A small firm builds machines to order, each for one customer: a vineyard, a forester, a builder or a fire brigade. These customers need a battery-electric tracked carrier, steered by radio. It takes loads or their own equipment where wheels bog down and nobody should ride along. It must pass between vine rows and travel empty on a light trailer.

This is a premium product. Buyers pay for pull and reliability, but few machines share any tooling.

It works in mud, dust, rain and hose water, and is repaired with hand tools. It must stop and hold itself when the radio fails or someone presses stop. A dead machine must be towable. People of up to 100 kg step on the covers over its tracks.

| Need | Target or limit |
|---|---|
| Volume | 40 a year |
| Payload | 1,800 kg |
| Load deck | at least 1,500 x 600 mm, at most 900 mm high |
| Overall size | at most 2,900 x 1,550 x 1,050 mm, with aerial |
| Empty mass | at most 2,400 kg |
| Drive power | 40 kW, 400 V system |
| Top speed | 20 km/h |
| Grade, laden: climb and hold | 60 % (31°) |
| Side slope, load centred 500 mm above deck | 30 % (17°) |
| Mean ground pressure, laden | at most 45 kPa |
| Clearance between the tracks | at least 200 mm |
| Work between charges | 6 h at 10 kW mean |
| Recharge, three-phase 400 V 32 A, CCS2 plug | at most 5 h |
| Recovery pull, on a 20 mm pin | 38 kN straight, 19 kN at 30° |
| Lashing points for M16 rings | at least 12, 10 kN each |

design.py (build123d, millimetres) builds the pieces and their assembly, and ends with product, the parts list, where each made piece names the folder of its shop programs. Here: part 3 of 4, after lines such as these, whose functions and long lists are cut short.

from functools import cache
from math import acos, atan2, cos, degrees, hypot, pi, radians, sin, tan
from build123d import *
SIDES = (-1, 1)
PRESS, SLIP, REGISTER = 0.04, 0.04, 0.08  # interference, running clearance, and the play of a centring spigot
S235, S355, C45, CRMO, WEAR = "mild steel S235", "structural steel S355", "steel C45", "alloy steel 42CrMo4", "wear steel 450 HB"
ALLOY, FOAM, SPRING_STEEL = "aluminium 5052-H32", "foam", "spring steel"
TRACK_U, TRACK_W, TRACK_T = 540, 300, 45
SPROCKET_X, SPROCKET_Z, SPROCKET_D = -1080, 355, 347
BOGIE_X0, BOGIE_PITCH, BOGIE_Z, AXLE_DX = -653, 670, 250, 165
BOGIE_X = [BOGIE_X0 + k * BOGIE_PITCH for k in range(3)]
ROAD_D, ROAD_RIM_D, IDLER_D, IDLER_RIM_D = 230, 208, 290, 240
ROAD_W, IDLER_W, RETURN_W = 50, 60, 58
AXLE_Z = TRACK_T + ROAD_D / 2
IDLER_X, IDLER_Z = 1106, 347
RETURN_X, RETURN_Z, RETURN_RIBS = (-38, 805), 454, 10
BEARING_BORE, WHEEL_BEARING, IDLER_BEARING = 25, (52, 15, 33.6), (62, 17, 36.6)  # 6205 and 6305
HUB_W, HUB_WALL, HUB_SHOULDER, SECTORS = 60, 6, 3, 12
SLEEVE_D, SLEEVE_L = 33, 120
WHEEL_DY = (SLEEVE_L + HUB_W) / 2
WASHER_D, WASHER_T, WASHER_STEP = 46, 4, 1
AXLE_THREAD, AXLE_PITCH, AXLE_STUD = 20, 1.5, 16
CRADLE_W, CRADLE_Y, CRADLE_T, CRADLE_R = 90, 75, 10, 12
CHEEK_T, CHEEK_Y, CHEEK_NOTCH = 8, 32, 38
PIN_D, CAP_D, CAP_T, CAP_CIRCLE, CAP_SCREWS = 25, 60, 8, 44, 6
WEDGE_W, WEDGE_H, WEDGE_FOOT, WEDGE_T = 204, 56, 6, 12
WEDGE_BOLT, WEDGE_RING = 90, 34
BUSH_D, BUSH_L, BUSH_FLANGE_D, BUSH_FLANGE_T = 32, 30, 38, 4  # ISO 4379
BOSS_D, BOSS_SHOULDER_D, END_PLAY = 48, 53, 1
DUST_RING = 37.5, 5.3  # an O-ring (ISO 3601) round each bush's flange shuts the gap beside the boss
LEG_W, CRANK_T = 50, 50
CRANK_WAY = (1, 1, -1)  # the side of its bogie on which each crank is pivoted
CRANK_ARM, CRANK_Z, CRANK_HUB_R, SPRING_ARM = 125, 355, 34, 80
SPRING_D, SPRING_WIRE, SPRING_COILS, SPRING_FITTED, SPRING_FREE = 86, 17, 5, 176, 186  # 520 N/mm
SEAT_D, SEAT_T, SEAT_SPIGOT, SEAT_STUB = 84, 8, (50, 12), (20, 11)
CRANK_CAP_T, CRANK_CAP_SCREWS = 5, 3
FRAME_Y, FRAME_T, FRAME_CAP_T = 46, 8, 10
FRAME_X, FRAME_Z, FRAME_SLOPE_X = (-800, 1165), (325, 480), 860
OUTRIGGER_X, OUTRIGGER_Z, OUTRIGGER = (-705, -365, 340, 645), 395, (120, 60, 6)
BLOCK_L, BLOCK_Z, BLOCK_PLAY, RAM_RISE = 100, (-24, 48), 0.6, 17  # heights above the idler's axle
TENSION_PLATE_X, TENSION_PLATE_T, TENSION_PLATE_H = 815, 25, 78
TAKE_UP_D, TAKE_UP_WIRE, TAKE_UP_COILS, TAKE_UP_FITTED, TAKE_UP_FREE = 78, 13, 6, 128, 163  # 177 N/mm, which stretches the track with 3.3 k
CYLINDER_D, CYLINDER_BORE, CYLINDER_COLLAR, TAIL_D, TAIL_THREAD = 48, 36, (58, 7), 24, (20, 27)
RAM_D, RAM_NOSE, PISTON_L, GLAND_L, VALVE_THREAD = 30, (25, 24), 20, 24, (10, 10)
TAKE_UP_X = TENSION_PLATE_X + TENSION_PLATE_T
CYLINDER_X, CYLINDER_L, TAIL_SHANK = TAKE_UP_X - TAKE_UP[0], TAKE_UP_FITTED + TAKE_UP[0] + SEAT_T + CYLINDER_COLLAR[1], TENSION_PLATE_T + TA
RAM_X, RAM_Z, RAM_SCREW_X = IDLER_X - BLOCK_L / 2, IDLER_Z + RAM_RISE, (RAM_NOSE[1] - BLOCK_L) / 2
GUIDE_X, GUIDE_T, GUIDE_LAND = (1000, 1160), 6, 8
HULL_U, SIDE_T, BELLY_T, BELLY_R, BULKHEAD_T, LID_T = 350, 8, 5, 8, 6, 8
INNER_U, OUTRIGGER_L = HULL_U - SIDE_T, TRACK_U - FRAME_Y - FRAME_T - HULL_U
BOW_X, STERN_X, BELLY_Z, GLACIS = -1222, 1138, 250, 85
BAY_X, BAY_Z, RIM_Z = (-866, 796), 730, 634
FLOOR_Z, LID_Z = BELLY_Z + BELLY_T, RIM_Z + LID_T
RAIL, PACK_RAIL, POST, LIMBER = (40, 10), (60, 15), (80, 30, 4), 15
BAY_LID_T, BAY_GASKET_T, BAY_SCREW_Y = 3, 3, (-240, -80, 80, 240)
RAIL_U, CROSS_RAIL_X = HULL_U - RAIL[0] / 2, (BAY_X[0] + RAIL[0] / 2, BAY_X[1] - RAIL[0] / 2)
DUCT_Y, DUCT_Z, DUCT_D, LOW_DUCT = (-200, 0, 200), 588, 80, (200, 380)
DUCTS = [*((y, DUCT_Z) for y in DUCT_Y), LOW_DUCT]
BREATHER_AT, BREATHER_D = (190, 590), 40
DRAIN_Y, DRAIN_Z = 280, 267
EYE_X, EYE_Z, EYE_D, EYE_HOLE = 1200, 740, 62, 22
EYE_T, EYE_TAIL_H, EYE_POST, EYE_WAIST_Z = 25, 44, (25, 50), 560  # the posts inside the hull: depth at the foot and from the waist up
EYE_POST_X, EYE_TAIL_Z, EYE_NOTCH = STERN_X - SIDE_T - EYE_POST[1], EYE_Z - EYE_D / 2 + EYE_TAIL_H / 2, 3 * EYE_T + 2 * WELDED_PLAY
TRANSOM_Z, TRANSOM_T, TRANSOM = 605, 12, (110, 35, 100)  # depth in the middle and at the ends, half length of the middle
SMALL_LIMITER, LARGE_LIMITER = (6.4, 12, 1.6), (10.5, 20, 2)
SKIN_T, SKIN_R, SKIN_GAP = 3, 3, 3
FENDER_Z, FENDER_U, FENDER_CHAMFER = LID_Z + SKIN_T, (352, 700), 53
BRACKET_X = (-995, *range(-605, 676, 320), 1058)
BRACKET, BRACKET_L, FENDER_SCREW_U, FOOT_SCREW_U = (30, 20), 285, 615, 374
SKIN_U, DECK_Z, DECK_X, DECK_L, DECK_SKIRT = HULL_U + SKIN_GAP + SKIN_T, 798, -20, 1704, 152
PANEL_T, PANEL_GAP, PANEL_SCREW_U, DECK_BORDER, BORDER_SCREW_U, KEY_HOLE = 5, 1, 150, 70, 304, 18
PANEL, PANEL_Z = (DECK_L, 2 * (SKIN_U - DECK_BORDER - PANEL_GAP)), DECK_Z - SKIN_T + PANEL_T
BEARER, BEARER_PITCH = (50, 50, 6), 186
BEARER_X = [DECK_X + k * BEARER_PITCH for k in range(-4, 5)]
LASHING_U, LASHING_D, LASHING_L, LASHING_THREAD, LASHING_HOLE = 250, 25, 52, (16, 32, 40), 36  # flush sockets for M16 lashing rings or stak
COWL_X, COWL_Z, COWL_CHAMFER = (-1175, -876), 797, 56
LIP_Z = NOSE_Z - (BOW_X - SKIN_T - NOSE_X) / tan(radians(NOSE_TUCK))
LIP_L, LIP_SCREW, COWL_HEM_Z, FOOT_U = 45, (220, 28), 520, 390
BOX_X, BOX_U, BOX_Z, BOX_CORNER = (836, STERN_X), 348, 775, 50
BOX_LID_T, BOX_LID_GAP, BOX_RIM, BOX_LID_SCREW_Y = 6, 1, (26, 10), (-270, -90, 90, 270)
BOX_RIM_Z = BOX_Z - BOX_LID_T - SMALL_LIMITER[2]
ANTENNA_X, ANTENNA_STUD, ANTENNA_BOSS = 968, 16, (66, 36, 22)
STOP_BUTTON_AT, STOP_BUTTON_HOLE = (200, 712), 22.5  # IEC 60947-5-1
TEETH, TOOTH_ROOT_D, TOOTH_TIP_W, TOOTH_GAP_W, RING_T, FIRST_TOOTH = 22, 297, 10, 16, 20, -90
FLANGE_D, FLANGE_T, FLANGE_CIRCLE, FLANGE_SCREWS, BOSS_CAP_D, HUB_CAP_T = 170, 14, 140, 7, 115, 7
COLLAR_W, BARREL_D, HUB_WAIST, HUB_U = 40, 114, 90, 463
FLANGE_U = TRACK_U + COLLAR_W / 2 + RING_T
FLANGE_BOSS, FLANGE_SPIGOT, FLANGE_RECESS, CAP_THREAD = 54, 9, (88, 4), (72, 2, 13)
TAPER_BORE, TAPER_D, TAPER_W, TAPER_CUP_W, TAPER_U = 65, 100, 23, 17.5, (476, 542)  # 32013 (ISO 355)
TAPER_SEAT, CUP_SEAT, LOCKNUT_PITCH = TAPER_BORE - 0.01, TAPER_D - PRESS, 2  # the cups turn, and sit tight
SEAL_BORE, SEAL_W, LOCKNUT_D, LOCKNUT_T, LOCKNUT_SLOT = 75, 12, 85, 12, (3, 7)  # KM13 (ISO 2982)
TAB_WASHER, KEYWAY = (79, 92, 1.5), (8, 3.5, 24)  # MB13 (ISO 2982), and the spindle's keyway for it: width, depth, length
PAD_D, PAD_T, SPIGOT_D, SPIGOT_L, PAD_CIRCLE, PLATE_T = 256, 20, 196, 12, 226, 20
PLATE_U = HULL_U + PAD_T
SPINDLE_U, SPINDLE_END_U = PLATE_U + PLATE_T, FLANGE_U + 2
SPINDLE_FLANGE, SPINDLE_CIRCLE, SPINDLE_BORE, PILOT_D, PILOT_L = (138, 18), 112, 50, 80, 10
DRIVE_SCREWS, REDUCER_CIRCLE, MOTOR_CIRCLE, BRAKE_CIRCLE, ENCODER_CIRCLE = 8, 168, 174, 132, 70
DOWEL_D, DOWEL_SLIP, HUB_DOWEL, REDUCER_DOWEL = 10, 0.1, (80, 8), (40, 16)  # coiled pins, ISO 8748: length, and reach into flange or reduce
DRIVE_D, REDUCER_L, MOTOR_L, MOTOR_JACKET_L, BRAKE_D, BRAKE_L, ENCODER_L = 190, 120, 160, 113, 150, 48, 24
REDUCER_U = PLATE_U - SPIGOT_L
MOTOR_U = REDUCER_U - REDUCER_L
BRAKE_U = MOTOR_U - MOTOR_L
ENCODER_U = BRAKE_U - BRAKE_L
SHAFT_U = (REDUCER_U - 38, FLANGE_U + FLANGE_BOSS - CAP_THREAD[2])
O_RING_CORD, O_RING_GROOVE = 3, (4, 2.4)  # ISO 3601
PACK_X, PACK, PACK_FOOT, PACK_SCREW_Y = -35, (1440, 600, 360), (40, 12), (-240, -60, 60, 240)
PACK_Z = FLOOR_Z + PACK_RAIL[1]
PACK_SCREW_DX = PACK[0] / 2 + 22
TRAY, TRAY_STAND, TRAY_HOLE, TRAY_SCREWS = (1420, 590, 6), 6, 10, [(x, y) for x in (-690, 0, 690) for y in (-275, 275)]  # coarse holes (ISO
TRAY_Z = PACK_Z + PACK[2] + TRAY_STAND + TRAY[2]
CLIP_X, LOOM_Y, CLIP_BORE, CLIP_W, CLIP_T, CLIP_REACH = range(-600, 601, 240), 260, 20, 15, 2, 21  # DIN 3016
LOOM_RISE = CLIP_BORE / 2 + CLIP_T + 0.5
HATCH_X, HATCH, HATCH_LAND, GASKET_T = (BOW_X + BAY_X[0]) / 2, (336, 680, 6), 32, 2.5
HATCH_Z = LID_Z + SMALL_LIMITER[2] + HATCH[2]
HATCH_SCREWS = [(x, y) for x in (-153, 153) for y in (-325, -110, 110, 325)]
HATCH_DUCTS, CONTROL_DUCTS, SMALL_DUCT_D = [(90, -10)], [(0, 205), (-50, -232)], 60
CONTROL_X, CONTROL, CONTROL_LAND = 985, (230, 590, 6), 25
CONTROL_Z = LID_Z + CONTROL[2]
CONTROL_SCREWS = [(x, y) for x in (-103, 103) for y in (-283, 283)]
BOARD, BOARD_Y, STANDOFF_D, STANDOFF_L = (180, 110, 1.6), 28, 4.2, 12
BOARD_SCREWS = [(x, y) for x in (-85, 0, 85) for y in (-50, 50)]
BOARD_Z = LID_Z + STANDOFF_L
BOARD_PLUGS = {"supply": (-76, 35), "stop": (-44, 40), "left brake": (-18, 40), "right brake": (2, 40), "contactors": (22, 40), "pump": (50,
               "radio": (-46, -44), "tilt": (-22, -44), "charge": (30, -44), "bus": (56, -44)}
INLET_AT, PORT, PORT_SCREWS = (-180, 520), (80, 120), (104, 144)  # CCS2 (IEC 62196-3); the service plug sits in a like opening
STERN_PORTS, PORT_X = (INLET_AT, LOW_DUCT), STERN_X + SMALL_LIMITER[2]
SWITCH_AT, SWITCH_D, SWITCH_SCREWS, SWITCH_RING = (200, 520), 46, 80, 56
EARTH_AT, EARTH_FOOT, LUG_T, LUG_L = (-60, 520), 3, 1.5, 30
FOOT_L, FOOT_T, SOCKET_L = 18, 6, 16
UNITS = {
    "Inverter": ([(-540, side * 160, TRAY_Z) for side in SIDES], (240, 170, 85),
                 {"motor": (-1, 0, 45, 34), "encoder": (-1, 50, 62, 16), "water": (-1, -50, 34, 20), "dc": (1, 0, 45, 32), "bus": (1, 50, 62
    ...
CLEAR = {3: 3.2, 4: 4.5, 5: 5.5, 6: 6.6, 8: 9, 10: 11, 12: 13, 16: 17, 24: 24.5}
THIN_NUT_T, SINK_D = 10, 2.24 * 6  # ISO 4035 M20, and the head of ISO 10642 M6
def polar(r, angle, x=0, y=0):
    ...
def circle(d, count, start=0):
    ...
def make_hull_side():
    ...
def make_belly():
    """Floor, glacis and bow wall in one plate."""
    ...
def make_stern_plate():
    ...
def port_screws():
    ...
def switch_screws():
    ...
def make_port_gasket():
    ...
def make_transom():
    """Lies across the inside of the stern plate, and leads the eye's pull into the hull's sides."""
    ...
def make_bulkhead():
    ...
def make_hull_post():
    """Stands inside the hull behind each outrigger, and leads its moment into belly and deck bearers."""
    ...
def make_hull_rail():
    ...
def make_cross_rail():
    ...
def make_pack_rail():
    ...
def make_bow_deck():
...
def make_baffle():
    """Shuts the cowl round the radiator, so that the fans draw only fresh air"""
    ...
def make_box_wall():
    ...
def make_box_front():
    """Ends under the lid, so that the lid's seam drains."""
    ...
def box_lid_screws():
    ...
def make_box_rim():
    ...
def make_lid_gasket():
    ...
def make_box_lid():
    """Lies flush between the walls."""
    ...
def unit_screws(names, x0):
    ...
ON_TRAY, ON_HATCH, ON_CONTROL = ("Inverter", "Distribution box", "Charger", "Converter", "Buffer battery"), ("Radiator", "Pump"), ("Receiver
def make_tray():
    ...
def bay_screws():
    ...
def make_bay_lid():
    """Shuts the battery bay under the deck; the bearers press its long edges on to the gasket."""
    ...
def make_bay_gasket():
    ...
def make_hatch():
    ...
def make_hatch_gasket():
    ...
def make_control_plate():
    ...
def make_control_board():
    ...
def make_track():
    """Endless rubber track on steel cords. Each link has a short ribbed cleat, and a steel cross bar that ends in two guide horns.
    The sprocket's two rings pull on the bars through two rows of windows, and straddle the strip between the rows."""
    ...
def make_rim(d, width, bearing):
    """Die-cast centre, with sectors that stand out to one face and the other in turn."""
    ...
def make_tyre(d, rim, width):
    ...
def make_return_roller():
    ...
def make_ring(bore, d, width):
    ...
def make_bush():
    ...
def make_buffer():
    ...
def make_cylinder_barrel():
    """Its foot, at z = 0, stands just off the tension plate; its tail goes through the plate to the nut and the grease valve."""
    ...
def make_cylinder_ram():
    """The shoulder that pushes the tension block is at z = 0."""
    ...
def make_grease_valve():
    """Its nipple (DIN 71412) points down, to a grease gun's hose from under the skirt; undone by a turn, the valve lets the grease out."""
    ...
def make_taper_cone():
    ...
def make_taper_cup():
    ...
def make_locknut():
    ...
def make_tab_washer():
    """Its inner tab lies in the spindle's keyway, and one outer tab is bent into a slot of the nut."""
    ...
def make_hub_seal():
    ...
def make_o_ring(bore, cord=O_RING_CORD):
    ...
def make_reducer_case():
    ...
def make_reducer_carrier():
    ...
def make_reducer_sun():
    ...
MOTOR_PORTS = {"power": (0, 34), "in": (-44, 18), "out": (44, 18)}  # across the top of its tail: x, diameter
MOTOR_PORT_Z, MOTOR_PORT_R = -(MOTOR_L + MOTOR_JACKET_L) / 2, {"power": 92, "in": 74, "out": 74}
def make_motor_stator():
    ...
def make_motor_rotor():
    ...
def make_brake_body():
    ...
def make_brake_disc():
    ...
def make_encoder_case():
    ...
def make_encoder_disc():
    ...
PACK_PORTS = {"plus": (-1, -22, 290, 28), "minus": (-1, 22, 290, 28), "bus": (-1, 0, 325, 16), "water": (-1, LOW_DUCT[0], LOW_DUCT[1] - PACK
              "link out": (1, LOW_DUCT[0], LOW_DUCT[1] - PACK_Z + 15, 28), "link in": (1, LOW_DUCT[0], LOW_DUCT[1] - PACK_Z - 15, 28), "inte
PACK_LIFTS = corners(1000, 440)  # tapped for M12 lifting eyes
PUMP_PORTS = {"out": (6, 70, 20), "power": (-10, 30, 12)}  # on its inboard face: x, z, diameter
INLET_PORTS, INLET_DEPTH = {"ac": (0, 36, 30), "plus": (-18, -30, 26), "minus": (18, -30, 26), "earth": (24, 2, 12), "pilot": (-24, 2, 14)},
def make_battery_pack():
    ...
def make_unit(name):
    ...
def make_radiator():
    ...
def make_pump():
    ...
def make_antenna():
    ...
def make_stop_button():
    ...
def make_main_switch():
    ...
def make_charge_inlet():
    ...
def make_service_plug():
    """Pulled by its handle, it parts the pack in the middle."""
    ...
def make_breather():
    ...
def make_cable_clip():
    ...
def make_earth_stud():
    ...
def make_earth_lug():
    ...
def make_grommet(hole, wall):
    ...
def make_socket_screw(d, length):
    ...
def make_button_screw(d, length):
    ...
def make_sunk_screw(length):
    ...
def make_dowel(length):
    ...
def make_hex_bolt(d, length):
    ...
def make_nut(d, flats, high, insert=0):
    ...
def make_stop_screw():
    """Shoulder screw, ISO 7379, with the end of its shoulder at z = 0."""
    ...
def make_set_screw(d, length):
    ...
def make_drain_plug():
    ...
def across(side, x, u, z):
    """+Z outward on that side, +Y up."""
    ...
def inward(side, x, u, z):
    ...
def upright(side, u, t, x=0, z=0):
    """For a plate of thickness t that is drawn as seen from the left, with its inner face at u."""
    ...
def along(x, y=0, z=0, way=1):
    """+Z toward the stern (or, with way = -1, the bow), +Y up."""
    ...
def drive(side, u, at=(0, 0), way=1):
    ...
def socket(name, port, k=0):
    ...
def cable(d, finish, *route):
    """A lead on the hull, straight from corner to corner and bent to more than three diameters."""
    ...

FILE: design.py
def harness():
    """The way of every cable and hose."""
    power, signal, hose = "orange rubber", "grey rubber", "blue rubber"
    at = lambda p, x=None, y=None, z=None: tuple(a if b is None else b for a, b in zip(p, (x, y, z)))
    nose, tail, (fore, aft) = PACK_X - PACK[0] / 2, PACK_X + PACK[0] / 2, BAY_X
    plug = lambda name: (CONTROL_X + BOARD_PLUGS[name][0], BOARD_Y + BOARD_PLUGS[name][1], BOARD_Z + 16)
    motor = lambda side, port: tuple(drive(side, MOTOR_U + MOTOR_PORT_Z, (MOTOR_PORTS[port][0], MOTOR_PORT_R[port])).position)
    box = lambda port: socket("Distribution box", port)
    forward = lambda p, y, z: [p, at(p, x=nose - 3), (fore + 45, y, z)]
    astern = lambda p, y, z: [p, at(p, x=tail + 8), (aft - 45, y, z)]
    riser = lambda dx, dy, z: (HATCH_X + HATCH_DUCTS[0][0] + dx, HATCH_DUCTS[0][1] + dy, z)
    pack = lambda port: (PACK_X + PACK_PORTS[port][0] * (PACK[0] / 2 + SOCKET_L), PACK_PORTS[port][1], PACK_Z + PACK_PORTS[port][2])
    inlet = lambda port: (PORT_X - INLET_DEPTH - SOCKET_L, INLET_AT[0] + INLET_PORTS[port][0], INLET_AT[1] + INLET_PORTS[port][1])
    leads = [cable(d, power if d > 6 else signal, pack(port), at(pack(port), x=inlet("ac")[0])) for port, d in (("link out", 18), ("link in", 18), ("interlock", 6))]
    for port, into, d, reach in (("plus", "plus", 18, 78), ("minus", "minus", 18, 78), ("bus", "pack bus", 6, 40)):
        leads.append(cable(d, power if d > 6 else signal, pack(port), at(pack(port), x=nose - reach), at(box(into), x=nose - reach), box(into)))
    for k, (side, name) in enumerate(zip(SIDES, ("left", "right"))):
        duct, inverter, phases = side * DUCT_Y[-1], lambda port: socket("Inverter", port, k), motor(side, "power")
        encoder = SPROCKET_X, side * (ENCODER_U - ENCODER_L / 2 - 2), SPROCKET_Z + 42
        leads += [cable(18, power, box(name), inverter("dc")),
                  cable(6, signal, box(f"{name} bus"), at(box(f"{name} bus"), x=-280), at(inverter("bus"), x=-370), inverter("bus")),
                  cable(20, power, *forward(inverter("motor"), duct, DUCT_Z + 10), (fore - 50, duct, DUCT_Z + 10), at(phases, z=DUCT_Z + 10), phases),
                  cable(6, signal, *forward(inverter("encoder"), duct + 22, DUCT_Z), (fore - 30, duct + 22, DUCT_Z), at(encoder, z=470), encoder)]
    for start, port, d, y, z in ((socket("Charger", "ac"), "ac", 18, DUCT_Y[0], DUCT_Z), (box("fast plus"), "plus", 18, 0, DUCT_Z - 15), (box("fast minus"), "minus", 18, 0, DUCT_Z + 15)):
        leads.append(cable(d, power, *astern(start, y, z), (aft + 50, y, z), at(inlet(port), x=STERN_X - 150), inlet(port)))
    lug = STERN_X - SIDE_T - EARTH_FOOT - LUG_T - 3, EARTH_AT[0], EARTH_AT[1] - LUG_L
    bend = inlet("earth")[0] - 27, lug[1], lug[2] - 40
    leads.append(cable(6, "green rubber", inlet("earth"), at(inlet("earth"), x=bend[0]), bend, at(lug, z=bend[2]), lug))
    switch = lambda dz: (STERN_X - 55, SWITCH_AT[0], SWITCH_AT[1] + dz)
    leads += [cable(14, power, box("charger"), socket("Charger", "dc")), cable(6, signal, box("charger bus"), socket("Charger", "bus")),
              cable(10, power, box("converter"), socket("Converter", "in")), cable(10, signal, socket("Converter", "out"), socket("Buffer battery", "in")),
              cable(9, signal, *astern(socket("Buffer battery", "out"), DUCT_Y[-1] - 8, DUCT_Z - 22), (aft + 40, DUCT_Y[-1] - 8, DUCT_Z - 22), at(switch(-10), x=CONTROL_X), switch(-10))]

    def from_board(name, k):
        """Up from its plug and over to the duct in the control plate."""
        x, y = polar(15, 360 / 7 * k, CONTROL_X + CONTROL_DUCTS[0][0], CONTROL_DUCTS[0][1])
        return [plug(name), at(plug(name), z=700 + 7 * k), (x, y, 700 + 7 * k)], x, y

    head, x, y = from_board("supply", 3)
    leads.append(cable(9, signal, *head, (x, y, switch(10)[2]), at(switch(10), x=STERN_X - 90), switch(10)))
    brake = lambda side: (SPROCKET_X, side * (BRAKE_U - BRAKE_L + 14), SPROCKET_Z + BRAKE_D / 2 + 12)
    (pump_x, pump_y, _), pump_w = UNITS["Pump"][0][0], UNITS["Pump"][1][1]
    pump = lambda port: (pump_x + PUMP_PORTS[port][0], pump_y + pump_w / 2 + SOCKET_L, HATCH_Z + PUMP_PORTS[port][1])
    fans = socket("Radiator", "fans")
    ends = {"left brake": lambda z: [at(brake(-1), z=z), brake(-1)], "right brake": lambda z: [at(brake(1), z=z), brake(1)],
            "pump": lambda z: [riser(-16, -4, z), riser(-16, -4, pump("power")[2]), at(pump("power"), y=-90), pump("power")],
            "fans": lambda z: [riser(16, 4, z), riser(16, 4, 700), (HATCH_X + 60, fans[1], fans[2]), fans]}
    for j, (name, k) in enumerate((("left brake", 4), ("right brake", 5), ("pump", 6), ("fans", 0), ("contactors", 1), ("bus", 2))):
        (head, x, y), z, lane = from_board(name, k), DUCT_Z - 14 + 7 * j, polar(6, 60 * j - 90, LOOM_Y, TRAY_Z + LOOM_RISE)
        way = [*head, (x, y, z), (aft + 40, DUCT_Y[-1] + 8, z), (aft - 45, DUCT_Y[-1] + 8, z), (tail + 22, *lane)]
        if name in ends:
            way += [(fore + 20, *lane), (fore + 20, 0, z), (fore - 35, 0, z), *ends[name](z)]
        else:
            end = box("coils" if name == "contactors" else "bus")
            way += [(260, *lane), (190, lane[0], 722), at(end, x=70), end]
        leads.append(cable(6, signal, *way))
    button, aerial, data, tilt = (BOX_X[1] - 48, *STOP_BUTTON_AT), socket("Receiver", "aerial"), socket("Receiver", "data"), socket("Tilt sensor", "data")
    stud = ANTENNA_X, 0, BOX_Z - 18
    relay, halt, bridge = lambda port: socket("Safety relay", port), socket("Receiver", "stop"), EYE_POST_X - 17
    pilot, link, shaft = socket("Charge controller", "inlet"), socket("Charge controller", "bus"), CONTROL_X + CONTROL_DUCTS[1][0]
    leads += [cable(8, signal, plug("stop"), at(plug("stop"), z=735), at(relay("board"), x=relay("board")[0] - 28, z=735), at(relay("board"), x=relay("board")[0] - 28), relay("board")),
              cable(6, signal, relay("button"), at(relay("button"), x=relay("button")[0] + 17), at(button, x=button[0] - 18), button),
              cable(6, signal, relay("radio"), at(relay("radio"), x=bridge), at(relay("radio"), x=bridge, z=715), at(halt, x=bridge, z=715), at(halt, x=bridge), halt),
              cable(8, signal, pilot, at(pilot, x=shaft), at(pilot, x=shaft, z=inlet("pilot")[2]), at(inlet("pilot"), x=CONTROL_X + 10), inlet("pilot")),
              cable(6, signal, link, at(link, x=link[0] - 24), at(link, x=link[0] - 24, z=740), at(plug("charge"), z=740), plug("charge")),
              cable(5, signal, data, at(data, x=data[0] - 22), (data[0] - 22, data[1] + 50, 700), at(plug("radio"), z=700), plug("radio")),
              cable(5, signal, tilt, at(tilt, x=tilt[0] + 30), at(tilt, x=tilt[0] + 30, z=705), at(plug("tilt"), z=705), plug("tilt")),
              cable(5, signal, aerial, at(aerial, x=aerial[0] + 25), at(aerial, x=aerial[0] + 25, z=725), at(stud, z=725), stud)]
    low, water, back = DUCT_Z - 18, lambda k: socket("Inverter", "water", k), lambda k: socket("Inverter", "return", k)
    warm, core = socket("Charger", "return"), socket("Radiator", "in")
    return leads + [cable(14, hose, *way) for way in (
        [pump("out"), riser(0, -12, pump("out")[2]), riser(0, -12, LOW_DUCT[1]), (riser(0, 0, 0)[0], *LOW_DUCT), pack("water")],
        [pack("return"), at(pack("return"), x=nose - 70), at(pack("return"), x=nose - 70, z=water(0)[2]), at(water(0), x=nose + 15), water(0)],
        [back(0), at(back(0), x=-340), at(back(0), x=-260, y=-225), at(back(0), x=40, y=-225), at(socket("Charger", "water"), x=110), socket("Charger", "water")],
        [warm, at(warm, x=115), (45, -252, 728), (-325, -252, 728), (-325, 20, 728), at(back(1), x=-335), back(1)],
        [*forward(water(1), DUCT_Y[-1] - 12, low), (fore - 40, DUCT_Y[-1] - 12, low), at(motor(1, "in"), z=low), motor(1, "in")],
        [motor(1, "out"), at(motor(1, "out"), z=500), at(motor(-1, "in"), z=500), motor(-1, "in")],
        [motor(-1, "out"), at(motor(-1, "out"), z=505), riser(0, 12, 505), riser(0, 12, core[2]), at(core, x=riser(0, 0, 0)[0]), core],
        [socket("Radiator", "out"), socket("Pump", "in")])]


if __name__ == "__main__":
    BOGIES = [(side, x, way, pivot) for side in SIDES for x, way, pivot in zip(BOGIE_X, CRANK_WAY, CRANK_X)]
    AXLES = [*((side, x + way * AXLE_DX, AXLE_Z) for side, x, _, _ in BOGIES for way in SIDES), *((side, IDLER_X, IDLER_Z) for side in SIDES),
             *((side, x, RETURN_Z) for side in SIDES for x in RETURN_X)]
    wheels = [place(side, x, TRACK_U + way * WHEEL_DY, z) for side, x, z in AXLES for place, way in ((inward, -1), (across, 1))]
    ROAD, IDLERS = 4 * len(BOGIES), 4
    idlers, others = wheels[ROAD:ROAD + IDLERS], wheels[:ROAD] + wheels[ROAD + IDLERS:]
    bearings, idler_bearings = ([wheel * Pos(0, 0, z) for wheel in some for z in (-HUB_W / 2, HUB_W / 2 - size[1])] for some, size in ((others, WHEEL_BEARING), (idlers, IDLER_BEARING)))
    washers = [wheel * Pos(0, 0, HUB_W / 2) for wheel in wheels]
    nuts = [wheel * Pos(0, 0, HUB_W / 2 + WASHER_T) for wheel in wheels]
    SPRING_Z, SPRING_SPAN, FRAME_U = CRANK_Z + SPRING_ARM, SPRING_FITTED + 2 * SEAT_T, TRACK_U + FRAME_Y + FRAME_T
    bushes = [place(side, at, TRACK_U + way * boss_half(room), z) for side, x, _, pivot in BOGIES
              for at, z, room in ((pivot, CRANK_Z, FRAME_Y), (x, BOGIE_Z, CRADLE_Y - CRADLE_T)) for place, way in ((inward, -1), (across, 1))]
    tapers = [drive(side, u, way=way) for side in SIDES for u, way in ((TAPER_U[0] + TAPER_W, -1), (TAPER_U[1], 1))]
    bulkheads, flange_screws = (BAY_X[0], BAY_X[1] - BULKHEAD_T), circle(FLANGE_CIRCLE, FLANGE_SCREWS, -90)
    BAY_TOP, CAP_U = DECK_Z - SKIN_T - BEARER[1], FLANGE_U + FLANGE_BOSS
    PACK_RAIL_X, BAY_LID_Z = [PACK_X + k * PACK_SCREW_DX / 3 for k in (-3, -1, 1, 3)], BAY_TOP - BAY_LID_T
    CAP_WASHER_T, SET_SCREW_L, RAM_SCREW_L, TAIL_X = 6, 20, 16, CYLINDER_X - TAIL_SHANK
    deck_screws = [(x, side * BORDER_SCREW_U) for side in SIDES for x in BEARER_X]
    cover_screws = [*(Pos(x, side * FENDER_SCREW_U, FENDER_Z) for side in SIDES for x in BRACKET_X),
                    *(Pos(x, side * FOOT_SCREW_U, z) for x, z in ((BRACKET_X[-1], FENDER_Z), (BRACKET_X[0], FENDER_Z + SKIN_T)) for side in SIDES),
                    *(along(BOW_X - SKIN_T, side * LIP_SCREW[0], LIP_Z - LIP_SCREW[1], -1) for side in SIDES)]
    lid_screws = [*(Pos(HATCH_X + x, y, HATCH_Z) for x, y in HATCH_SCREWS), *(Pos(CONTROL_X + x, y, CONTROL_Z) for x, y in CONTROL_SCREWS)]
    foot_screws = [*(Pos(x, y, z + FOOT_T) for names, z in ((ON_TRAY, TRAY_Z), (ON_HATCH, HATCH_Z), (ON_CONTROL, CONTROL_Z)) for x, y in unit_screws(names, 0)),
                   *(along(STERN_X + FOOT_T, y, z) for y, z in switch_screws())]

    def many(piece, places):
        return [place * piece for place in places]

    def both(piece, u, way=1):
        return many(piece, (drive(side, u, way=way) for side in SIDES))

    def screwed(d, length, u, pattern, way=1):
        return many(make_socket_screw(d, length), (drive(side, u, at, way) for side in SIDES for at in pattern))

    def in_line(piece, x, way=1, z=RAM_Z):
        return many(piece, (along(x, side * TRACK_U, z, way) for side in SIDES))

    def housed(name, piece=None):
        return many(piece or make_unit(name), (Pos(*at) for at in UNITS[name][0]))

    assembly = Compound(children=[
        Pos(0, 0, BELLY_Z) * make_belly(),  # Belly-1
        *many(make_hull_side(), (upright(side, INNER_U, SIDE_T) for side in SIDES)),  # Hull side
        along(STERN_X - SIDE_T) * make_stern_plate(),  # Stern plate-1
        *many(make_bulkhead(), (along(x) for x in bulkheads)),  # Bulkhead
        *many(make_hull_post(), (Pos(x, side * (INNER_U - POST[1] / 2), FLOOR_Z) * Rot(0, 0, 90 - 90 * side) for side in SIDES for x in OUTRIGGER_X)),  # Hull post
        *many(make_nut(8, 14, 6.5), (along(BOW_X + BELLY_T, side * LIP_SCREW[0], LIP_Z - LIP_SCREW[1]) for side in SIDES)),  # Weld nut
        along(STERN_X - SIDE_T, *EARTH_AT, -1) * make_earth_stud(),  # Earth stud-1
        along(STERN_X - SIDE_T - EARTH_FOOT, *EARTH_AT, -1) * make_earth_lug(),  # Earth lug-1
        along(STERN_X - SIDE_T - EARTH_FOOT - LUG_T, *EARTH_AT, -1) * make_nut(8, 13, 6.8, 2.4),  # Earth nut-1
        *many(make_hull_rail(), (Pos(0, side * RAIL_U, BAY_Z) for side in SIDES)),  # Hull rail
        *many(make_cross_rail(), (Pos(x, 0, BAY_Z) for x in CROSS_RAIL_X)),  # Cross rail
        *many(make_pack_rail(), (Pos(x, 0, FLOOR_Z) for x in PACK_RAIL_X)),  # Battery rail
        Pos(HATCH_X, 0, RIM_Z) * make_bow_deck(),  # Bow deck-1
        Pos(CONTROL_X, 0, RIM_Z) * make_stern_deck(),  # Stern deck-1
        upright(1, -EYE_T / 2, EYE_T, EYE_X, EYE_Z) * make_eye(),  # Eye-1
        *many(make_eye_cheek(), (upright(side, EYE_T / 2, EYE_T, EYE_POST_X) for side in SIDES)),  # Eye cheek
        Pos(STERN_X - SIDE_T, 0, TRANSOM_Z) * Rot(0, 0, 90) * make_transom(),  # Transom-1
        *both(make_drive_pad(), HULL_U),  # Drive pad
        *many(make_outrigger(), (across(side, x, HULL_U, OUTRIGGER_Z) for side in SIDES for x in OUTRIGGER_X)),  # Outrigger
        *many(make_fender_bracket(), (across(side, x, HULL_U, LID_Z - BRACKET[1] / 2) for side in SIDES for x in BRACKET_X)),  # Fender bracket
        *many(make_inner_cheek(), (upright(side, TRACK_U - FRAME_Y - FRAME_T, FRAME_T) for side in SIDES)),  # Inner frame plate
        *many(make_outer_cheek(), (upright(side, TRACK_U + FRAME_Y, FRAME_T) for side in SIDES)),  # Outer frame plate
        *many(make_frame_cap(), (Pos(0, side * TRACK_U, FRAME_Z[1]) for side in SIDES)),  # Frame cap
        *many(make_spring_plate(), (along(pivot + way * SPRING_SPAN, side * TRACK_U, SPRING_Z, way) for side, _, way, pivot in BOGIES)),  # Abutment plate
        *in_line(make_tension_plate(), TENSION_PLATE_X),  # Tension plate
        *many(make_guide_plate(), (Pos(sum(GUIDE_X) / 2, side * TRACK_U, IDLER_Z + z) for side in SIDES for z in (BLOCK_Z[0] - GUIDE_T, BLOCK_Z[1]))),  # Guide plate
        *many(make_drain_plug(), (along(STERN_X, side * DRAIN_Y, DRAIN_Z) for side in SIDES)),  # Drain plug
        *many(make_breather(), (across(side, BREATHER_AT[0], HULL_U, BREATHER_AT[1]) for side in SIDES)),  # Breather
        *many(make_nut(BREATHER_D, 46, 6), (inward(side, BREATHER_AT[0], INNER_U, BREATHER_AT[1]) for side in SIDES)),  # Breather nut
        *many(make_crank(), (across(-way, pivot, -way * side * TRACK_U, CRANK_Z) for side, _, way, pivot in BOGIES)),  # Crank
        *many(make_crank_boss(), (across(side, pivot, TRACK_U, CRANK_Z) for side, _, _, pivot in BOGIES)),  # Crank boss
        *many(make_bogie_boss(), (inward(side, x, TRACK_U, BOGIE_Z) for side, x, _, _ in BOGIES)),  # Bogie boss
        *many(make_bush(), bushes),  # Bush
        *many(make_o_ring(*DUST_RING), (bush * Pos(0, 0, (BUSH_FLANGE_T + END_PLAY / 2) / 2) for bush in bushes)),  # Dust ring
        *many(make_rock_stop(), (inward(side, x, TRACK_U - CRANK_T / 2, BOGIE_Z) for side, x, _, _ in BOGIES)),  # Rock stop
        *many(make_hex_bolt(12, 80), (inward(side, x, TRACK_U - CRANK_T / 2 - WEDGE_T, BOGIE_Z + WEDGE_BOLT) for side, x, _, _ in BOGIES)),  # Rock stop bolt
        *many(make_nut(12, 18, 10.8, 3.6), (across(side, x, TRACK_U + CRANK_T / 2, BOGIE_Z + WEDGE_BOLT) for side, x, _, _ in BOGIES)),  # Rock stop nut
        *many(make_spring_seat(), (along(pivot + way * dx, side * TRACK_U, SPRING_Z, way * face) for side, _, way, pivot in BOGIES for dx, face in ((0, 1), (SPRING_SPAN, -1)))),  # Seat
        *many(make_spring(), (along(pivot + way * SEAT_T, side * TRACK_U, SPRING_Z, way) for side, _, way, pivot in BOGIES)),  # Spring
        *many(make_buffer(), (Pos(x, side * TRACK_U, FRAME_Z[1]) * Rot(180, 0, 0) for side in SIDES for x in BUFFER_X)),  # Buffer
        *many(make_stop_screw(), (across(side, x, TRACK_U - FRAME_Y, z) for side in SIDES for x, z in STOP_AT)),  # Droop stop
        *many(make_nut(12, 18, 6), (inward(side, x, TRACK_U - FRAME_Y - FRAME_T, z) for side in SIDES for x, z in STOP_AT)),  # Droop stop nut
        *many(make_crank_pin(), (across(side, pivot, FRAME_U, CRANK_Z) for side, _, _, pivot in BOGIES)),  # Crank pin
        *many(make_button_screw(6, 12), (across(side, pivot, FRAME_U + CRANK_CAP_T, CRANK_Z) * Pos(*at) for side, _, _, pivot in BOGIES for at in circle(CAP_CIRCLE, CRANK_CAP_SCREWS, 90))),  # Crank pin screw
        *many(make_cradle(), (Pos(x, side * TRACK_U, BOGIE_Z) * Rot(0, 0, 90 + 90 * side) for side, x, _, _ in BOGIES)),  # Cradle
        *many(make_bogie_cheek(), (across(-way, x, -way * side * (TRACK_U + k * CHEEK_Y) - CHEEK_T / 2, BOGIE_Z) for side, x, way, _ in BOGIES for k in SIDES)),  # Bogie cheek
        *many(make_bogie_web(), (along(x - CHEEK_T / 2, side * TRACK_U, BOGIE_Z) for side, x, _, _ in BOGIES)),  # Bogie web
        *many(make_bogie_pin(), (across(side, x, TRACK_U + CRADLE_Y, BOGIE_Z) for side, x, _, _ in BOGIES)),  # Bogie pin
        *many(make_socket_screw(8, 16), (across(side, x, TRACK_U + CRADLE_Y + CAP_T, BOGIE_Z) * Pos(*at) for side, x, _, _ in BOGIES for at in circle(CAP_CIRCLE, CAP_SCREWS))),  # Bogie pin screw
        *many(make_axle_sleeve(), (across(side, x, TRACK_U, z) for side, x, z in AXLES)),  # Axle sleeve
        *many(make_axle(), (across(side, x, TRACK_U, z) for side, x, z in AXLES)),  # Axle
        *many(make_rim(ROAD_RIM_D, ROAD_W, WHEEL_BEARING), wheels[:ROAD]),  # Road wheel rim
        *many(make_tyre(ROAD_D, ROAD_RIM_D, ROAD_W), wheels[:ROAD]),  # Road wheel tyre
        *many(make_rim(IDLER_RIM_D, IDLER_W, IDLER_BEARING), idlers),  # Idler rim
        *many(make_tyre(IDLER_D, IDLER_RIM_D, IDLER_W), idlers),  # Idler tyre
        *many(make_return_roller(), wheels[ROAD + IDLERS:]),  # Return roller
        *many(make_ring(WHEEL_BEARING[2] + 0.6, *WHEEL_BEARING[:2]), bearings),  # Wheel bearing outer
        *many(make_ring(BEARING_BORE, WHEEL_BEARING[2], WHEEL_BEARING[1]), bearings),  # Wheel bearing inner
        *many(make_ring(IDLER_BEARING[2] + 0.6, *IDLER_BEARING[:2]), idler_bearings),  # Idler bearing outer
        *many(make_ring(BEARING_BORE, IDLER_BEARING[2], IDLER_BEARING[1]), idler_bearings),  # Idler bearing inner
        *many(make_wheel_spacer(), others),  # Wheel spacer
        *many(make_idler_spacer(), idlers),  # Idler spacer
        *many(make_wheel_washer(), washers),  # Wheel washer
        *many(make_nut(AXLE_THREAD, 30, THIN_NUT_T), nuts),  # Axle nut
        *many(make_tension_block(), (Pos(IDLER_X, side * TRACK_U, IDLER_Z) for side in SIDES)),  # Tension block
        *in_line(make_set_screw(10, SET_SCREW_L), IDLER_X + (SLEEVE_D - SLIP) / 2 + SET_SCREW_L, z=IDLER_Z),  # Sleeve screw
        *many(make_set_screw(10, RAM_SCREW_L), (Pos(IDLER_X + RAM_SCREW_X, side * TRACK_U, RAM_Z + (RAM_NOSE[0] - 0.1) / 2 + RAM_SCREW_L) for side in SIDES)),  # Ram screw
        *in_line(make_cylinder_barrel(), CYLINDER_X),  # Tensioner barrel
        *in_line(make_cylinder_ram(), RAM_X),  # Tensioner ram
        *in_line(make_take_up_spring(), TAKE_UP_X),  # Take-up spring
        *in_line(make_take_up_seat(), TAKE_UP_X + TAKE_UP_FITTED),  # Take-up seat
        *in_line(make_nut(TAIL_THREAD[0], 30, 18, 6), TAIL_X, -1),  # Take-up nut
        *in_line(make_grease_valve(), TAIL_X - TAIL_THREAD[1], -1),  # Grease valve
        *many(make_track(), (upright(side, TRACK_U, 0) for side in SIDES)),  # Track
        *both(make_drive_plate(), PLATE_U),  # Drive plate
        *both(make_o_ring(191), PLATE_U - SPIGOT_L / 2),  # Plate O-ring
        *both(make_spindle(), SPINDLE_U),  # Spindle
        *screwed(12, 35, SPINDLE_U, circle(PAD_CIRCLE, DRIVE_SCREWS)),  # Plate screw
        *screwed(12, 40, SPINDLE_U + SPINDLE_FLANGE[1], circle(SPINDLE_CIRCLE, DRIVE_SCREWS)),  # Spindle screw
        *screwed(10, 50, SPINDLE_U, circle(REDUCER_CIRCLE, DRIVE_SCREWS, 22.5)),  # Reducer screw
        *many(make_dowel(REDUCER_DOWEL[0]), (drive(side, REDUCER_U - REDUCER_DOWEL[1], at) for side in SIDES for at in REDUCER_DOWELS)),  # Reducer dowel
        *screwed(8, 130, MOTOR_U - MOTOR_JACKET_L, circle(MOTOR_CIRCLE, 4, 45), -1),  # Motor screw
        *screwed(8, 60, ENCODER_U, circle(BRAKE_CIRCLE, 3, -90), -1),  # Brake screw
        *screwed(4, 10, ENCODER_U - 3, circle(ENCODER_CIRCLE, 2), -1),  # Encoder screw
        *both(make_reducer_case(), REDUCER_U),  # Reducer case
        *both(make_reducer_carrier(), REDUCER_U),  # Reducer carrier
        *both(make_reducer_sun(), REDUCER_U),  # Reducer sun
        *both(make_motor_stator(), MOTOR_U),  # Motor stator
        *both(make_motor_rotor(), MOTOR_U),  # Motor rotor
        *both(make_brake_body(), BRAKE_U),  # Brake body
        *both(make_brake_disc(), BRAKE_U),  # Brake disc
        *both(make_encoder_case(), ENCODER_U),  # Encoder case
        *both(make_encoder_disc(), ENCODER_U),  # Encoder disc
        *both(make_hub(), TRACK_U),  # Hub
        *many(make_dowel(HUB_DOWEL[0]), (drive(side, FLANGE_U + HUB_DOWEL[1] - HUB_DOWEL[0], at) for side in SIDES for at in HUB_DOWELS)),  # Hub dowel
        *many(make_taper_cone(), tapers),  # Hub bearing cone
        *many(make_taper_cup(), tapers),  # Hub bearing cup
        *both(make_hub_seal(), HUB_U),  # Hub seal
        *both(make_tab_washer(), TAPER_U[1] + TAPER_W),  # Tab washer
        *both(make_locknut(), TAPER_U[1] + TAPER_W + TAB_WASHER[2]),  # Locknut
        *many(make_sprocket_ring(), (drive(side, u) for side in SIDES for u in (TRACK_U - COLLAR_W / 2 - RING_T, TRACK_U + COLLAR_W / 2))),  # Sprocket
        *screwed(12, 35, TRACK_U - COLLAR_W / 2 - RING_T, flange_screws, -1),  # Sprocket screw
        *both(make_drive_flange(), FLANGE_U),  # Drive flange
        *both(make_o_ring(95), FLANGE_U - FLANGE_SPIGOT / 2),  # Flange O-ring
        *screwed(12, 50, FLANGE_U + FLANGE_T, flange_screws),  # Flange screw
        *both(make_drive_shaft(), SHAFT_U[0]),  # Drive shaft
        *both(make_hub_cap(), CAP_U),  # Hub cap
        *both(make_o_ring(69), CAP_U - O_RING_GROOVE[0] / 2),  # Cap O-ring
        *both(make_ring(CLEAR[16], 40, CAP_WASHER_T), CAP_U + HUB_CAP_T),  # Cap washer
        *screwed(16, 45, CAP_U + HUB_CAP_T + CAP_WASHER_T, [(0, 0)]),  # Cap screw

        Pos(PACK_X, 0, PACK_Z) * make_battery_pack(),  # Battery pack-1
        *many(make_socket_screw(12, 25), (Pos(PACK_X + way * PACK_SCREW_DX, y, PACK_Z + PACK_FOOT[1]) for way in SIDES for y in PACK_SCREW_Y)),  # Battery screw
        Pos(PACK_X, 0, TRAY_Z - TRAY[2]) * make_tray(),  # Power tray-1
        *many(make_socket_screw(8, 20), (Pos(PACK_X + x, y, TRAY_Z) for x, y in TRAY_SCREWS)),  # Tray screw
        *many(make_cable_clip(), (Pos(x, LOOM_Y, TRAY_Z) for x in CLIP_X)),  # Cable clip
        *many(make_socket_screw(6, 8), (Pos(x, LOOM_Y + CLIP_REACH, TRAY_Z + CLIP_T) for x in CLIP_X)),  # Clip screw
        *housed("Inverter"),  # Inverter
        *housed("Distribution box"),  # Distribution box
        *housed("Charger"),  # Charger
        *housed("Converter"),  # Converter
        *housed("Buffer battery"),  # Buffer battery
        *housed("Radiator", make_radiator()),  # Radiator
        *housed("Pump", make_pump()),  # Pump
        *housed("Receiver"),  # Receiver
        *housed("Tilt sensor"),  # Tilt sensor
        *housed("Safety relay"),  # Safety relay
        *housed("Charge controller"),  # Charge controller
        *many(make_port_gasket(), (along((STERN_X + PORT_X - GASKET_T) / 2, *at) for at in STERN_PORTS)),  # Port gasket
        along(PORT_X, *INLET_AT) * make_charge_inlet(),  # Charge inlet-1
        along(PORT_X, *LOW_DUCT) * make_service_plug(),  # Service plug-1
        *many(make_socket_screw(6, 16), (along(PORT_X + FOOT_T, y, z) for y, z in port_screws())),  # Port screw
        along(STERN_X, *SWITCH_AT) * make_main_switch(),  # Main switch-1
        along(STERN_X + O_RING_GROOVE[1] - O_RING_CORD / 2, *SWITCH_AT) * make_o_ring(SWITCH_RING),  # Switch O-ring-1
        *many(make_socket_screw(6, 12), foot_screws),  # Unit screw
        *many(make_grommet(DUCT_D, BULKHEAD_T), (along(x, *at) for x in bulkheads for at in DUCTS)),  # Bulkhead grommet
        Pos(HATCH_X, 0, LID_Z + (SMALL_LIMITER[2] - GASKET_T) / 2) * make_hatch_gasket(),  # Hatch gasket-1
        *many(make_ring(*SMALL_LIMITER), [*(Pos(HATCH_X + x, y, LID_Z) for x, y in HATCH_SCREWS), *(Pos(x, y, BOX_RIM_Z) for x, y in box_lid_screws()), *(along(STERN_X, y, z) for y, z in port_screws())]),  # Small limiter
        Pos(HATCH_X, 0, HATCH_Z - HATCH[2]) * make_hatch(),  # Bow hatch-1
        Pos(CONTROL_X, 0, LID_Z) * make_control_plate(),  # Control plate-1
        *many(make_grommet(SMALL_DUCT_D, HATCH[2]), (Pos(HATCH_X, 0, HATCH_Z - HATCH[2]) * Pos(*HATCH_DUCTS[0]), *(Pos(CONTROL_X + x, y, LID_Z) for x, y in CONTROL_DUCTS))),  # Plate grommet
        *many(make_socket_screw(6, 16), lid_screws),  # Lid screw
        *many(make_ring(3, STANDOFF_D, STANDOFF_L), (Pos(CONTROL_X + x, BOARD_Y + y, LID_Z) for x, y in BOARD_SCREWS)),  # Standoff
        Pos(CONTROL_X, BOARD_Y, BOARD_Z) * make_control_board(),  # Control board-1
        *many(make_socket_screw(3, 8), (Pos(CONTROL_X + x, BOARD_Y + y, BOARD_Z + BOARD[2]) for x, y in BOARD_SCREWS)),  # Board screw
        Pos(0, 0, FENDER_Z) * make_left_fender(),  # Left fender-1
        Pos(0, 0, FENDER_Z) * make_right_fender(),  # Right fender-1
        Pos(0, 0, COWL_Z) * make_cowl(),  # Cowl-1
        Pos(0, 0, COWL_Z) * make_cowl_nose(),  # Cowl nose-1
        along(UNITS["Radiator"][0][0][0] - SKIN_T / 2) * make_baffle(),  # Baffle-1
        Pos(0, 0, LID_Z) * make_box_wall(),  # Box wall-1
        along(BOX_X[0]) * make_box_front(),  # Box front-1
        Pos(0, 0, BOX_RIM_Z - BOX_RIM[1]) * make_box_rim(),  # Box rim-1
        Pos(0, 0, BOX_RIM_Z + (SMALL_LIMITER[2] - GASKET_T) / 2) * make_lid_gasket(),  # Lid gasket-1
        Pos(0, 0, BOX_Z - BOX_LID_T) * make_box_lid(),  # Box lid-1
        *many(make_sunk_screw(16), (Pos(x, y, BOX_Z) for x, y in box_lid_screws())),  # Box screw
        *many(make_button_screw(8, 16), cover_screws),  # Cover screw
        Pos(ANTENNA_X, 0, BOX_Z) * make_antenna(),  # Antenna-1
        Pos(ANTENNA_X, 0, BOX_Z - BOX_LID_T) * Rot(180, 0, 0) * make_nut(ANTENNA_STUD, 22, 6),  # Antenna nut-1
        along(BOX_X[1], *STOP_BUTTON_AT) * make_stop_button(),  # Stop button-1
        along(BOX_X[1] - SKIN_T, *STOP_BUTTON_AT, -1) * make_nut(22, 27, 6),  # Button nut-1
        Pos(0, 0, BAY_LID_Z - (LARGE_LIMITER[2] + BAY_GASKET_T) / 2) * make_bay_gasket(),  # Bay gasket-1
        *many(make_ring(*LARGE_LIMITER), (Pos(x, y, BAY_Z + RAIL[1]) for x, y in bay_screws())),  # Large limiter
        Pos(0, 0, BAY_LID_Z) * make_bay_lid(),  # Bay lid-1
        *many(make_socket_screw(10, 16), (Pos(x, y, BAY_TOP) for x in CROSS_RAIL_X for y in BAY_SCREW_Y)),  # Bay screw
        *many(make_deck_bearer(), (across(1, x, -HULL_U, BAY_TOP + BEARER[1] / 2) for x in BEARER_X)),  # Deck bearer
        *many(make_socket_screw(10, 25), (Pos(x, side * RAIL_U, BAY_TOP + BEARER[2]) for x in BEARER_X for side in SIDES)),  # Bearer screw
        *many(make_deck_side(), (Pos(DECK_X, 0, DECK_Z) * Rot(0, 0, 90 + 90 * side) for side in SIDES)),  # Deck side
        *many(make_deck_end(), (along(DECK_X + way * DECK_L / 2, 0, DECK_Z, -way) for way in SIDES)),  # Deck end
        *many(make_lashing_socket(), (Pos(DECK_X + x, y, PANEL_Z - 1) for x, y in panel_holes(LASHING_U))),  # Lashing socket
        Pos(DECK_X, 0, PANEL_Z) * make_deck_panel(),  # Deck panel-1
        *many(make_sunk_screw(12), (Pos(DECK_X + x, y, PANEL_Z) for x, y in panel_holes(PANEL_SCREW_U))),  # Panel screw
        *many(make_button_screw(6, 12), (Pos(x, y, DECK_Z) for x, y in deck_screws)),  # Deck screw
    ])

    def made(material, finish, *names, **more):
        return {name: {"folder": name.lower().replace(" ", "_").replace("-", "_"), "material": material, "finish": finish, **more} for name in names}

    def bought(name, material, finish, grams, threads=()):
        return {"bought": name, "material": material, "finish": finish, "grams": grams, **({"threads": list(threads)} if threads else {})}

    def thread(d, pitch, z0, z1, male=False, at=((0, 0),)):
        return [{"male": male, "d": d, "pitch": pitch, "from": [x, y, z0], "to": [x, y, z1]} for x, y in at]

    DARK, RED, ZINC = "#262726 paint", "#cc1f22 paint", "zinc steel"
    ROAD_WHEEL, IDLER_WHEEL = "road wheel 230 x 50, rubber on die-cast aluminium, 500 kg", "idler wheel 290 x 60, polyurethane on die-cast aluminium, 1700 kg"
    REDUCER, MOTOR = "two-stage planetary reducer 25:1, 3200 N m, hollow output JIS D 2001 48 x 22 x 2", "permanent-magnet traction motor 400 V 20 kW, 90 N m rated, 130 N m peak, liquid-cooled, IP67"
    BRAKE, ENCODER, TAPER = "spring-applied parking and emergency brake 24 V 40 W, 120 N m, 100 kJ a stop", "sin/cos shaft encoder 5 V", "tapered roller bearing 32013"
    CYLINDER, HEAVY_BEARING = "track-adjusting grease cylinder, bore 36, stroke 80, 60 kN", "sealed ball bearing 6305, 25 x 62 x 17"
    # Blackened screws are of class 12.9, plated ones of 10.9. Each screw without a lock nut goes in with a thread locker, which also seals through holes;
    # the drive's clamped faces get flange sealant. Bores, threads and bolting faces are masked from paint, so that the units are earthed through their feet.
    pieces = {
        **made(S355, DARK, "Belly", "Hull side", "Stern plate", "Bulkhead", "Hull post", "Hull rail", "Cross rail", "Battery rail", "Bow deck", "Stern deck", "Drive pad", "Outrigger", "Fender bracket",
               "Inner frame plate", "Outer frame plate", "Frame cap", "Abutment plate", "Tension plate", "Guide plate", "Axle sleeve", "Deck bearer", "Lashing socket", "Transom", "Eye cheek"),
        **made(S355, "#a9abab paint", "Eye"),
        **made(S235, "#909294 paint", "Box wall", "Box front", "Box rim"),
        **made(S355, "#4b4b47 paint", "Rock stop"),
        **made(S355, RED, "Crank", "Bogie cheek", "Bogie web"),
        **made(S235, RED, "Cradle", "Left fender", "Right fender", "Cowl", "Cowl nose", "Baffle"),
        **made(S235, ZINC, "Power tray", "Bow hatch", "Control plate", "Wheel spacer", "Idler spacer", "Take-up seat"),
        **made(S355, DARK, "Drive plate"),
        **made(C45, DARK, "Hub"),
        **made(C45, ZINC, "Crank boss", "Bogie boss", "Seat", "Wheel washer", "Tension block"),
        **made(C45, "#8a8174 steel", "Drive flange", threads=thread(*CAP_THREAD[:2], FLANGE_BOSS - O_RING_GROOVE[0], FLANGE_BOSS - CAP_THREAD[2] + 1)),
        **made(C45, "#8a8174 steel", "Hub cap", threads=thread(*CAP_THREAD[:2], -CAP_THREAD[2], -2 * CAP_THREAD[1], True)),
        **made(CRMO, RED, "Crank pin", "Bogie pin"),
        **made(CRMO, ZINC, "Axle"),
        **made(CRMO, "blackened steel", "Spindle", "Drive shaft"),
        **made(WEAR, "#1b1c1f paint", "Sprocket"),
        **made(SPRING_STEEL, "black paint", "Spring", "Take-up spring"),
        **made(ALLOY, "aluminium", "Bay lid", "Deck panel", "Deck side", "Deck end"),
        **made(ALLOY, "#909294 aluminium", "Box lid"),
        **made(FOAM, "black rubber", "Hatch gasket", "Lid gasket", "Bay gasket", "Port gasket"),
        **made("FR4", "green", "Control board"),
        "Track": bought("endless rubber track 300 x 110 x 51 with steel cords, cross bars and outside guide horns", "rubber", "#2a2b2b rubber", 130000),
        "Road wheel rim": bought(ROAD_WHEEL, "aluminium", "aluminium", 1900),
        "Road wheel tyre": bought(ROAD_WHEEL, "rubber", "black rubber", 430),
        "Idler rim": bought(IDLER_WHEEL, "aluminium", "aluminium", 3100),
        "Idler tyre": bought(IDLER_WHEEL, "TPU", "black rubber", 1450),
        "Idler bearing outer": bought(HEAVY_BEARING, "steel", "steel", 170),
        "Idler bearing inner": bought(HEAVY_BEARING, "steel", "steel", 65),
        "Return roller": bought("ribbed polyamide wheel 180 x 58, 700 kg", "PA6", "#45443e plastic", 750),
        "Bush": bought("flanged self-lubricating bush ISO 4379 25 x 32 x 30", "phosphor bronze", "bronze", 90),
        "Buffer": bought("polyurethane spring 50 x 80, 90 Shore A, 13 kN at 24 mm, with stud M10 x 10", "TPU", "black rubber", 210, thread(10, 1.5, 0, -FRAME_CAP_T, True)),
        "Tensioner barrel": bought(CYLINDER, "steel", ZINC, 1400, thread(TAIL_THREAD[0], 2.5, -TAIL_SHANK - TAIL_THREAD[1], -TAIL_SHANK, True)
                                   + thread(VALVE_THREAD[0], 1, -TAIL_SHANK - TAIL_THREAD[1], VALVE_THREAD[1] + 2 - TAIL_SHANK - TAIL_THREAD[1])),
        "Tensioner ram": bought(CYLINDER, "steel", "chrome", 830),
        "Grease valve": bought("track adjuster valve M10x1 with angled grease nipple", "steel", ZINC, 35, thread(VALVE_THREAD[0], 1, 0, -VALVE_THREAD[1], True)),
        "Breather": bought("pressure-balancing valve M40x1.5 with burst membrane and sealing ring, IP67", "PA6-GF30", "black plastic", 45, thread(BREATHER_D, 1.5, 0, -20, True)),
        "Breather nut": bought("panel nut M40x1.5", "brass", "brass", 28, thread(BREATHER_D, 1.5, 0, 6)),
        "Droop stop": bought("shoulder screw ISO 7379 16 x 100, M12", "steel", "blackened steel", 210, thread(12, 1.75, 0, -18, True)),
        "Drain plug": bought("screw plug DIN 908 M20x1.5 with sealing ring", "steel", ZINC, 40, thread(20, 1.5, 0, -14, True)),
        "Reducer case": bought(REDUCER, "cast iron", "#35506b paint", 15000, thread(10, 1.5, 0, -22, at=circle(REDUCER_CIRCLE, DRIVE_SCREWS, 22.5)) + thread(8, 1.25, -REDUCER_L, 21 - REDUCER_L, at=circle(MOTOR_CIRCLE, 4, 45))),
        "Reducer carrier": bought(REDUCER, "steel", "steel", 10000),
        "Reducer sun": bought(REDUCER, "steel", "steel", 550),
        "Motor stator": bought(MOTOR, "aluminium", "aluminium", 18000, thread(8, 1.25, -MOTOR_L, 16 - MOTOR_L, at=circle(BRAKE_CIRCLE, 3, -90))),
        "Motor rotor": bought(MOTOR, "steel", "steel", 12500),
        "Brake body": bought(BRAKE, "steel", "blackened steel", 5500, thread(4, 0.7, -BRAKE_L, 10 - BRAKE_L, at=circle(ENCODER_CIRCLE, 2))),
        "Brake disc": bought(BRAKE, "steel", "steel", 600),
        "Encoder case": bought(ENCODER, "aluminium", "aluminium", 170),
        "Encoder disc": bought(ENCODER, "steel", "steel", 50),
        "Hub bearing cone": bought(TAPER, "steel", "steel", 420),
        "Hub bearing cup": bought(TAPER, "steel", "steel", 210),
        "Hub seal": bought("shaft seal 75 x 100 x 12, NBR", "rubber NBR", "black rubber", 70),
        "Locknut": bought("bearing nut KM13, M65x2", "steel", "steel", 210, thread(TAPER_BORE, LOCKNUT_PITCH, 0, LOCKNUT_T)),
        "Tab washer": bought("tab washer MB13", "steel", "steel", 30),
        "Axle nut": bought("all-metal thin lock nut M20x1.5", "steel", ZINC, 35, thread(AXLE_THREAD, AXLE_PITCH, 0, THIN_NUT_T)),
        "Cap washer": bought("thick washer DIN 7349 17 x 40 x 6", "steel", ZINC, 48),
        "Battery pack": bought("lithium-ion battery pack 400 V 82 kWh, IP67, liquid-cooled with bypass valve, with protection (BMS), thermistors and fuse", "aluminium", "#7d8388 paint", 550000,
                               thread(8, 1.25, PACK[2] + TRAY_STAND, PACK[2] - 12, at=TRAY_SCREWS) + thread(12, 1.75, PACK[2], PACK[2] - 22, at=PACK_LIFTS)),
        "Service plug": bought("manual service disconnect 500 V 500 A with interlock contact, touch-proof, IP67", "PA6-GF30", "#e8700a plastic", 1100),
        "Inverter": bought("traction inverter 400 V 150 A, CAN, liquid-cooled, IP67", "aluminium", "aluminium", 5500),
        "Distribution box": bought("power distribution box 400 V 500 A with contactors, pre-charge, fuses and insulation monitor, IP67", "aluminium", "#3c3f42 paint", 11000),
        "Charger": bought("on-board charger 22 kW, three-phase 400 V 32 A, liquid-cooled, IP67", "aluminium", "aluminium", 17000),
        "Converter": bought("DC converter 400 V to 28.8 V, 30 A, IP67", "aluminium", "aluminium", 2500),
        "Buffer battery": bought("LiFePO4 battery 24 V 10 Ah with protection (BMS), thermistor and 25 A fuse", "ABS", "black plastic", 2900),
        "Radiator": bought("radiator 580 x 132 with bleed screw and four guarded fans 24 V 30 W", "aluminium", "black paint", 5200),
        "Pump": bought("coolant pump 24 V 40 W with header tank", "PA6-GF30", "#d9d6c8 plastic", 1300),
        "Receiver": bought("radio remote-control receiver 5 V with two fail-safe stop contacts", "ABS", "#d9a400 plastic", 300),
        "Safety relay": bought("two-channel safety relay 24 V, one instant and two delayed contacts 8 A, 1.5 s", "PC", "#e0c000 plastic", 280),
        "Charge controller": bought("vehicle charge controller 24 V for CCS2 (IEC 61851, ISO 15118), CAN, with plug-lock driver", "ABS", "black plastic", 200),
        "Tilt sensor": bought("two-axis inclinometer 5 V", "aluminium", "black paint", 80),
        "Charge inlet": bought("charging inlet CCS2, 32 A AC, 400 A DC, with plug lock, pin thermistors and sealing cap", "PA6-GF30", "black plastic", 1500),
        "Main switch": bought("battery main switch 24 V 100 A", "PA6-GF30", "#b01818 plastic", 250),
        "Stop button": bought("emergency stop button 22 mm, two break contacts 24 V 10 A", "PA6-GF30", "#d01010 plastic", 80, thread(22, 1, 0, -16, True)),
        "Button nut": bought("panel nut M22x1", "brass", "brass", 10, thread(22, 1, 0, 6)),
        "Antenna": bought("stud-mounted vehicle antenna 868 MHz", "ABS", "#4d4d4b plastic", 600, thread(ANTENNA_STUD, 1.5, 0, -18, True)),
        "Antenna nut": bought("panel nut M16x1.5", "brass", "brass", 10, thread(ANTENNA_STUD, 1.5, 0, 6)),
        "Bulkhead grommet": bought("split multi-cable grommet 80 x 6 with sealing inserts", "rubber EPDM", "black rubber", 60),
        "Plate grommet": bought("split multi-cable grommet 60 x 6 with sealing inserts", "rubber EPDM", "black rubber", 35),
        "Cable clip": bought("rubber-lined pipe clip DIN 3016 20 x 15", "steel", ZINC, 15),
        "Earth stud": bought("welded earthing stud M8 x 17", "steel", "copper", 10, thread(8, 1.25, EARTH_FOOT, 17, True)),
        "Earth lug": bought("ring terminal M8 for 6 mm2", "copper", "copper", 6),
        "Weld nut": bought("weld nut DIN 929 M8", "steel", DARK, 6, thread(8, 1.25, 0, 6.5)),
        "Hub dowel": bought("heavy coiled spring pin ISO 8748 10 x 80", "steel", "steel", 38),
        "Reducer dowel": bought("heavy coiled spring pin ISO 8748 10 x 40", "steel", "steel", 19),
        **{name: {"bought": size} for name, size in {
            "Wheel bearing outer": "BEARING 6205", "Wheel bearing inner": "BEARING 6205", "Plate O-ring": "ORING 191x3", "Flange O-ring": "ORING 95x3", "Cap O-ring": "ORING 69x3",
            "Switch O-ring": "ORING 56x3", "Dust ring": "ORING 37.5x5.3",
            "Plate screw": "ISO4762 M12x35", "Spindle screw": "ISO4762 M12x40", "Reducer screw": "ISO4762 M10x50", "Sprocket screw": "ISO4762 M12x35"}.items()},
        **{name: {"bought": size, "finish": ZINC} for name, size in {
            "Standoff": "STANDOFF M3x12", "Small limiter": "ISO7089 M6", "Large limiter": "ISO7089 M10", "Earth nut": "ISO7040 M8",
            "Droop stop nut": "ISO4035 M12", "Port screw": "ISO4762 M6x16", "Panel screw": "ISO10642 M6x12", "Clip screw": "ISO4762 M6x8", "Box screw": "ISO10642 M6x16",
            "Rock stop bolt": "ISO4017 M12x80", "Rock stop nut": "ISO7040 M12", "Crank pin screw": "ISO7380 M6x12", "Bogie pin screw": "ISO4762 M8x16",
            "Sleeve screw": "ISO4026 M10x20", "Ram screw": "ISO4026 M10x16", "Take-up nut": "ISO7040 M20",
            "Motor screw": "ISO4762 M8x130", "Brake screw": "ISO4762 M8x60", "Encoder screw": "ISO4762 M4x10",
            "Flange screw": "ISO4762 M12x50", "Cap screw": "ISO4762 M16x45", "Battery screw": "ISO4762 M12x25", "Tray screw": "ISO4762 M8x20", "Unit screw": "ISO4762 M6x12",
            "Lid screw": "ISO4762 M6x16", "Board screw": "ISO4762 M3x8", "Cover screw": "ISO7380 M8x16", "Bay screw": "ISO4762 M10x16", "Bearer screw": "ISO4762 M10x25", "Deck screw": "ISO7380 M6x12"}.items()},
    }

    UP, DOWN, AFT, FORE, ACROSS = (0, 0, 1), (0, 0, -1), (1, 0, 0), (-1, 0, 0), [0, 1, 0]
    NAMES = {-1: "left", 1: "right"}
    KINDS = (0, "Road wheel rim", "Road wheel tyre"), (ROAD, "Idler rim", "Idler tyre"), (ROAD + IDLERS, "Return roller")  # from which wheel on
    bodies, joints, joins, stops, couples, springs, bends, followers = {"hull": ["Belly-1"]}, [], [], [], [], [], [], []
    order = []

    def join(how, one, others):
        joins.extend([one, other, how] for other in others)

    def hinge(name, on, at, parts, **more):
        bodies[name] = parts
        joints.append({"name": name, "type": "hinge", "on": on, "moves": name, "at": list(at), "axis": ACROSS, **more})

    def group(name, *steps):
        order.append({"group": name, "steps": list(steps)})
        return ["@" + name]

    def axis_of(k):
        return tuple(round(v) for v in Plane(wheels[k]).z_dir)

    def opposite(way):
        return tuple(-v for v in way)
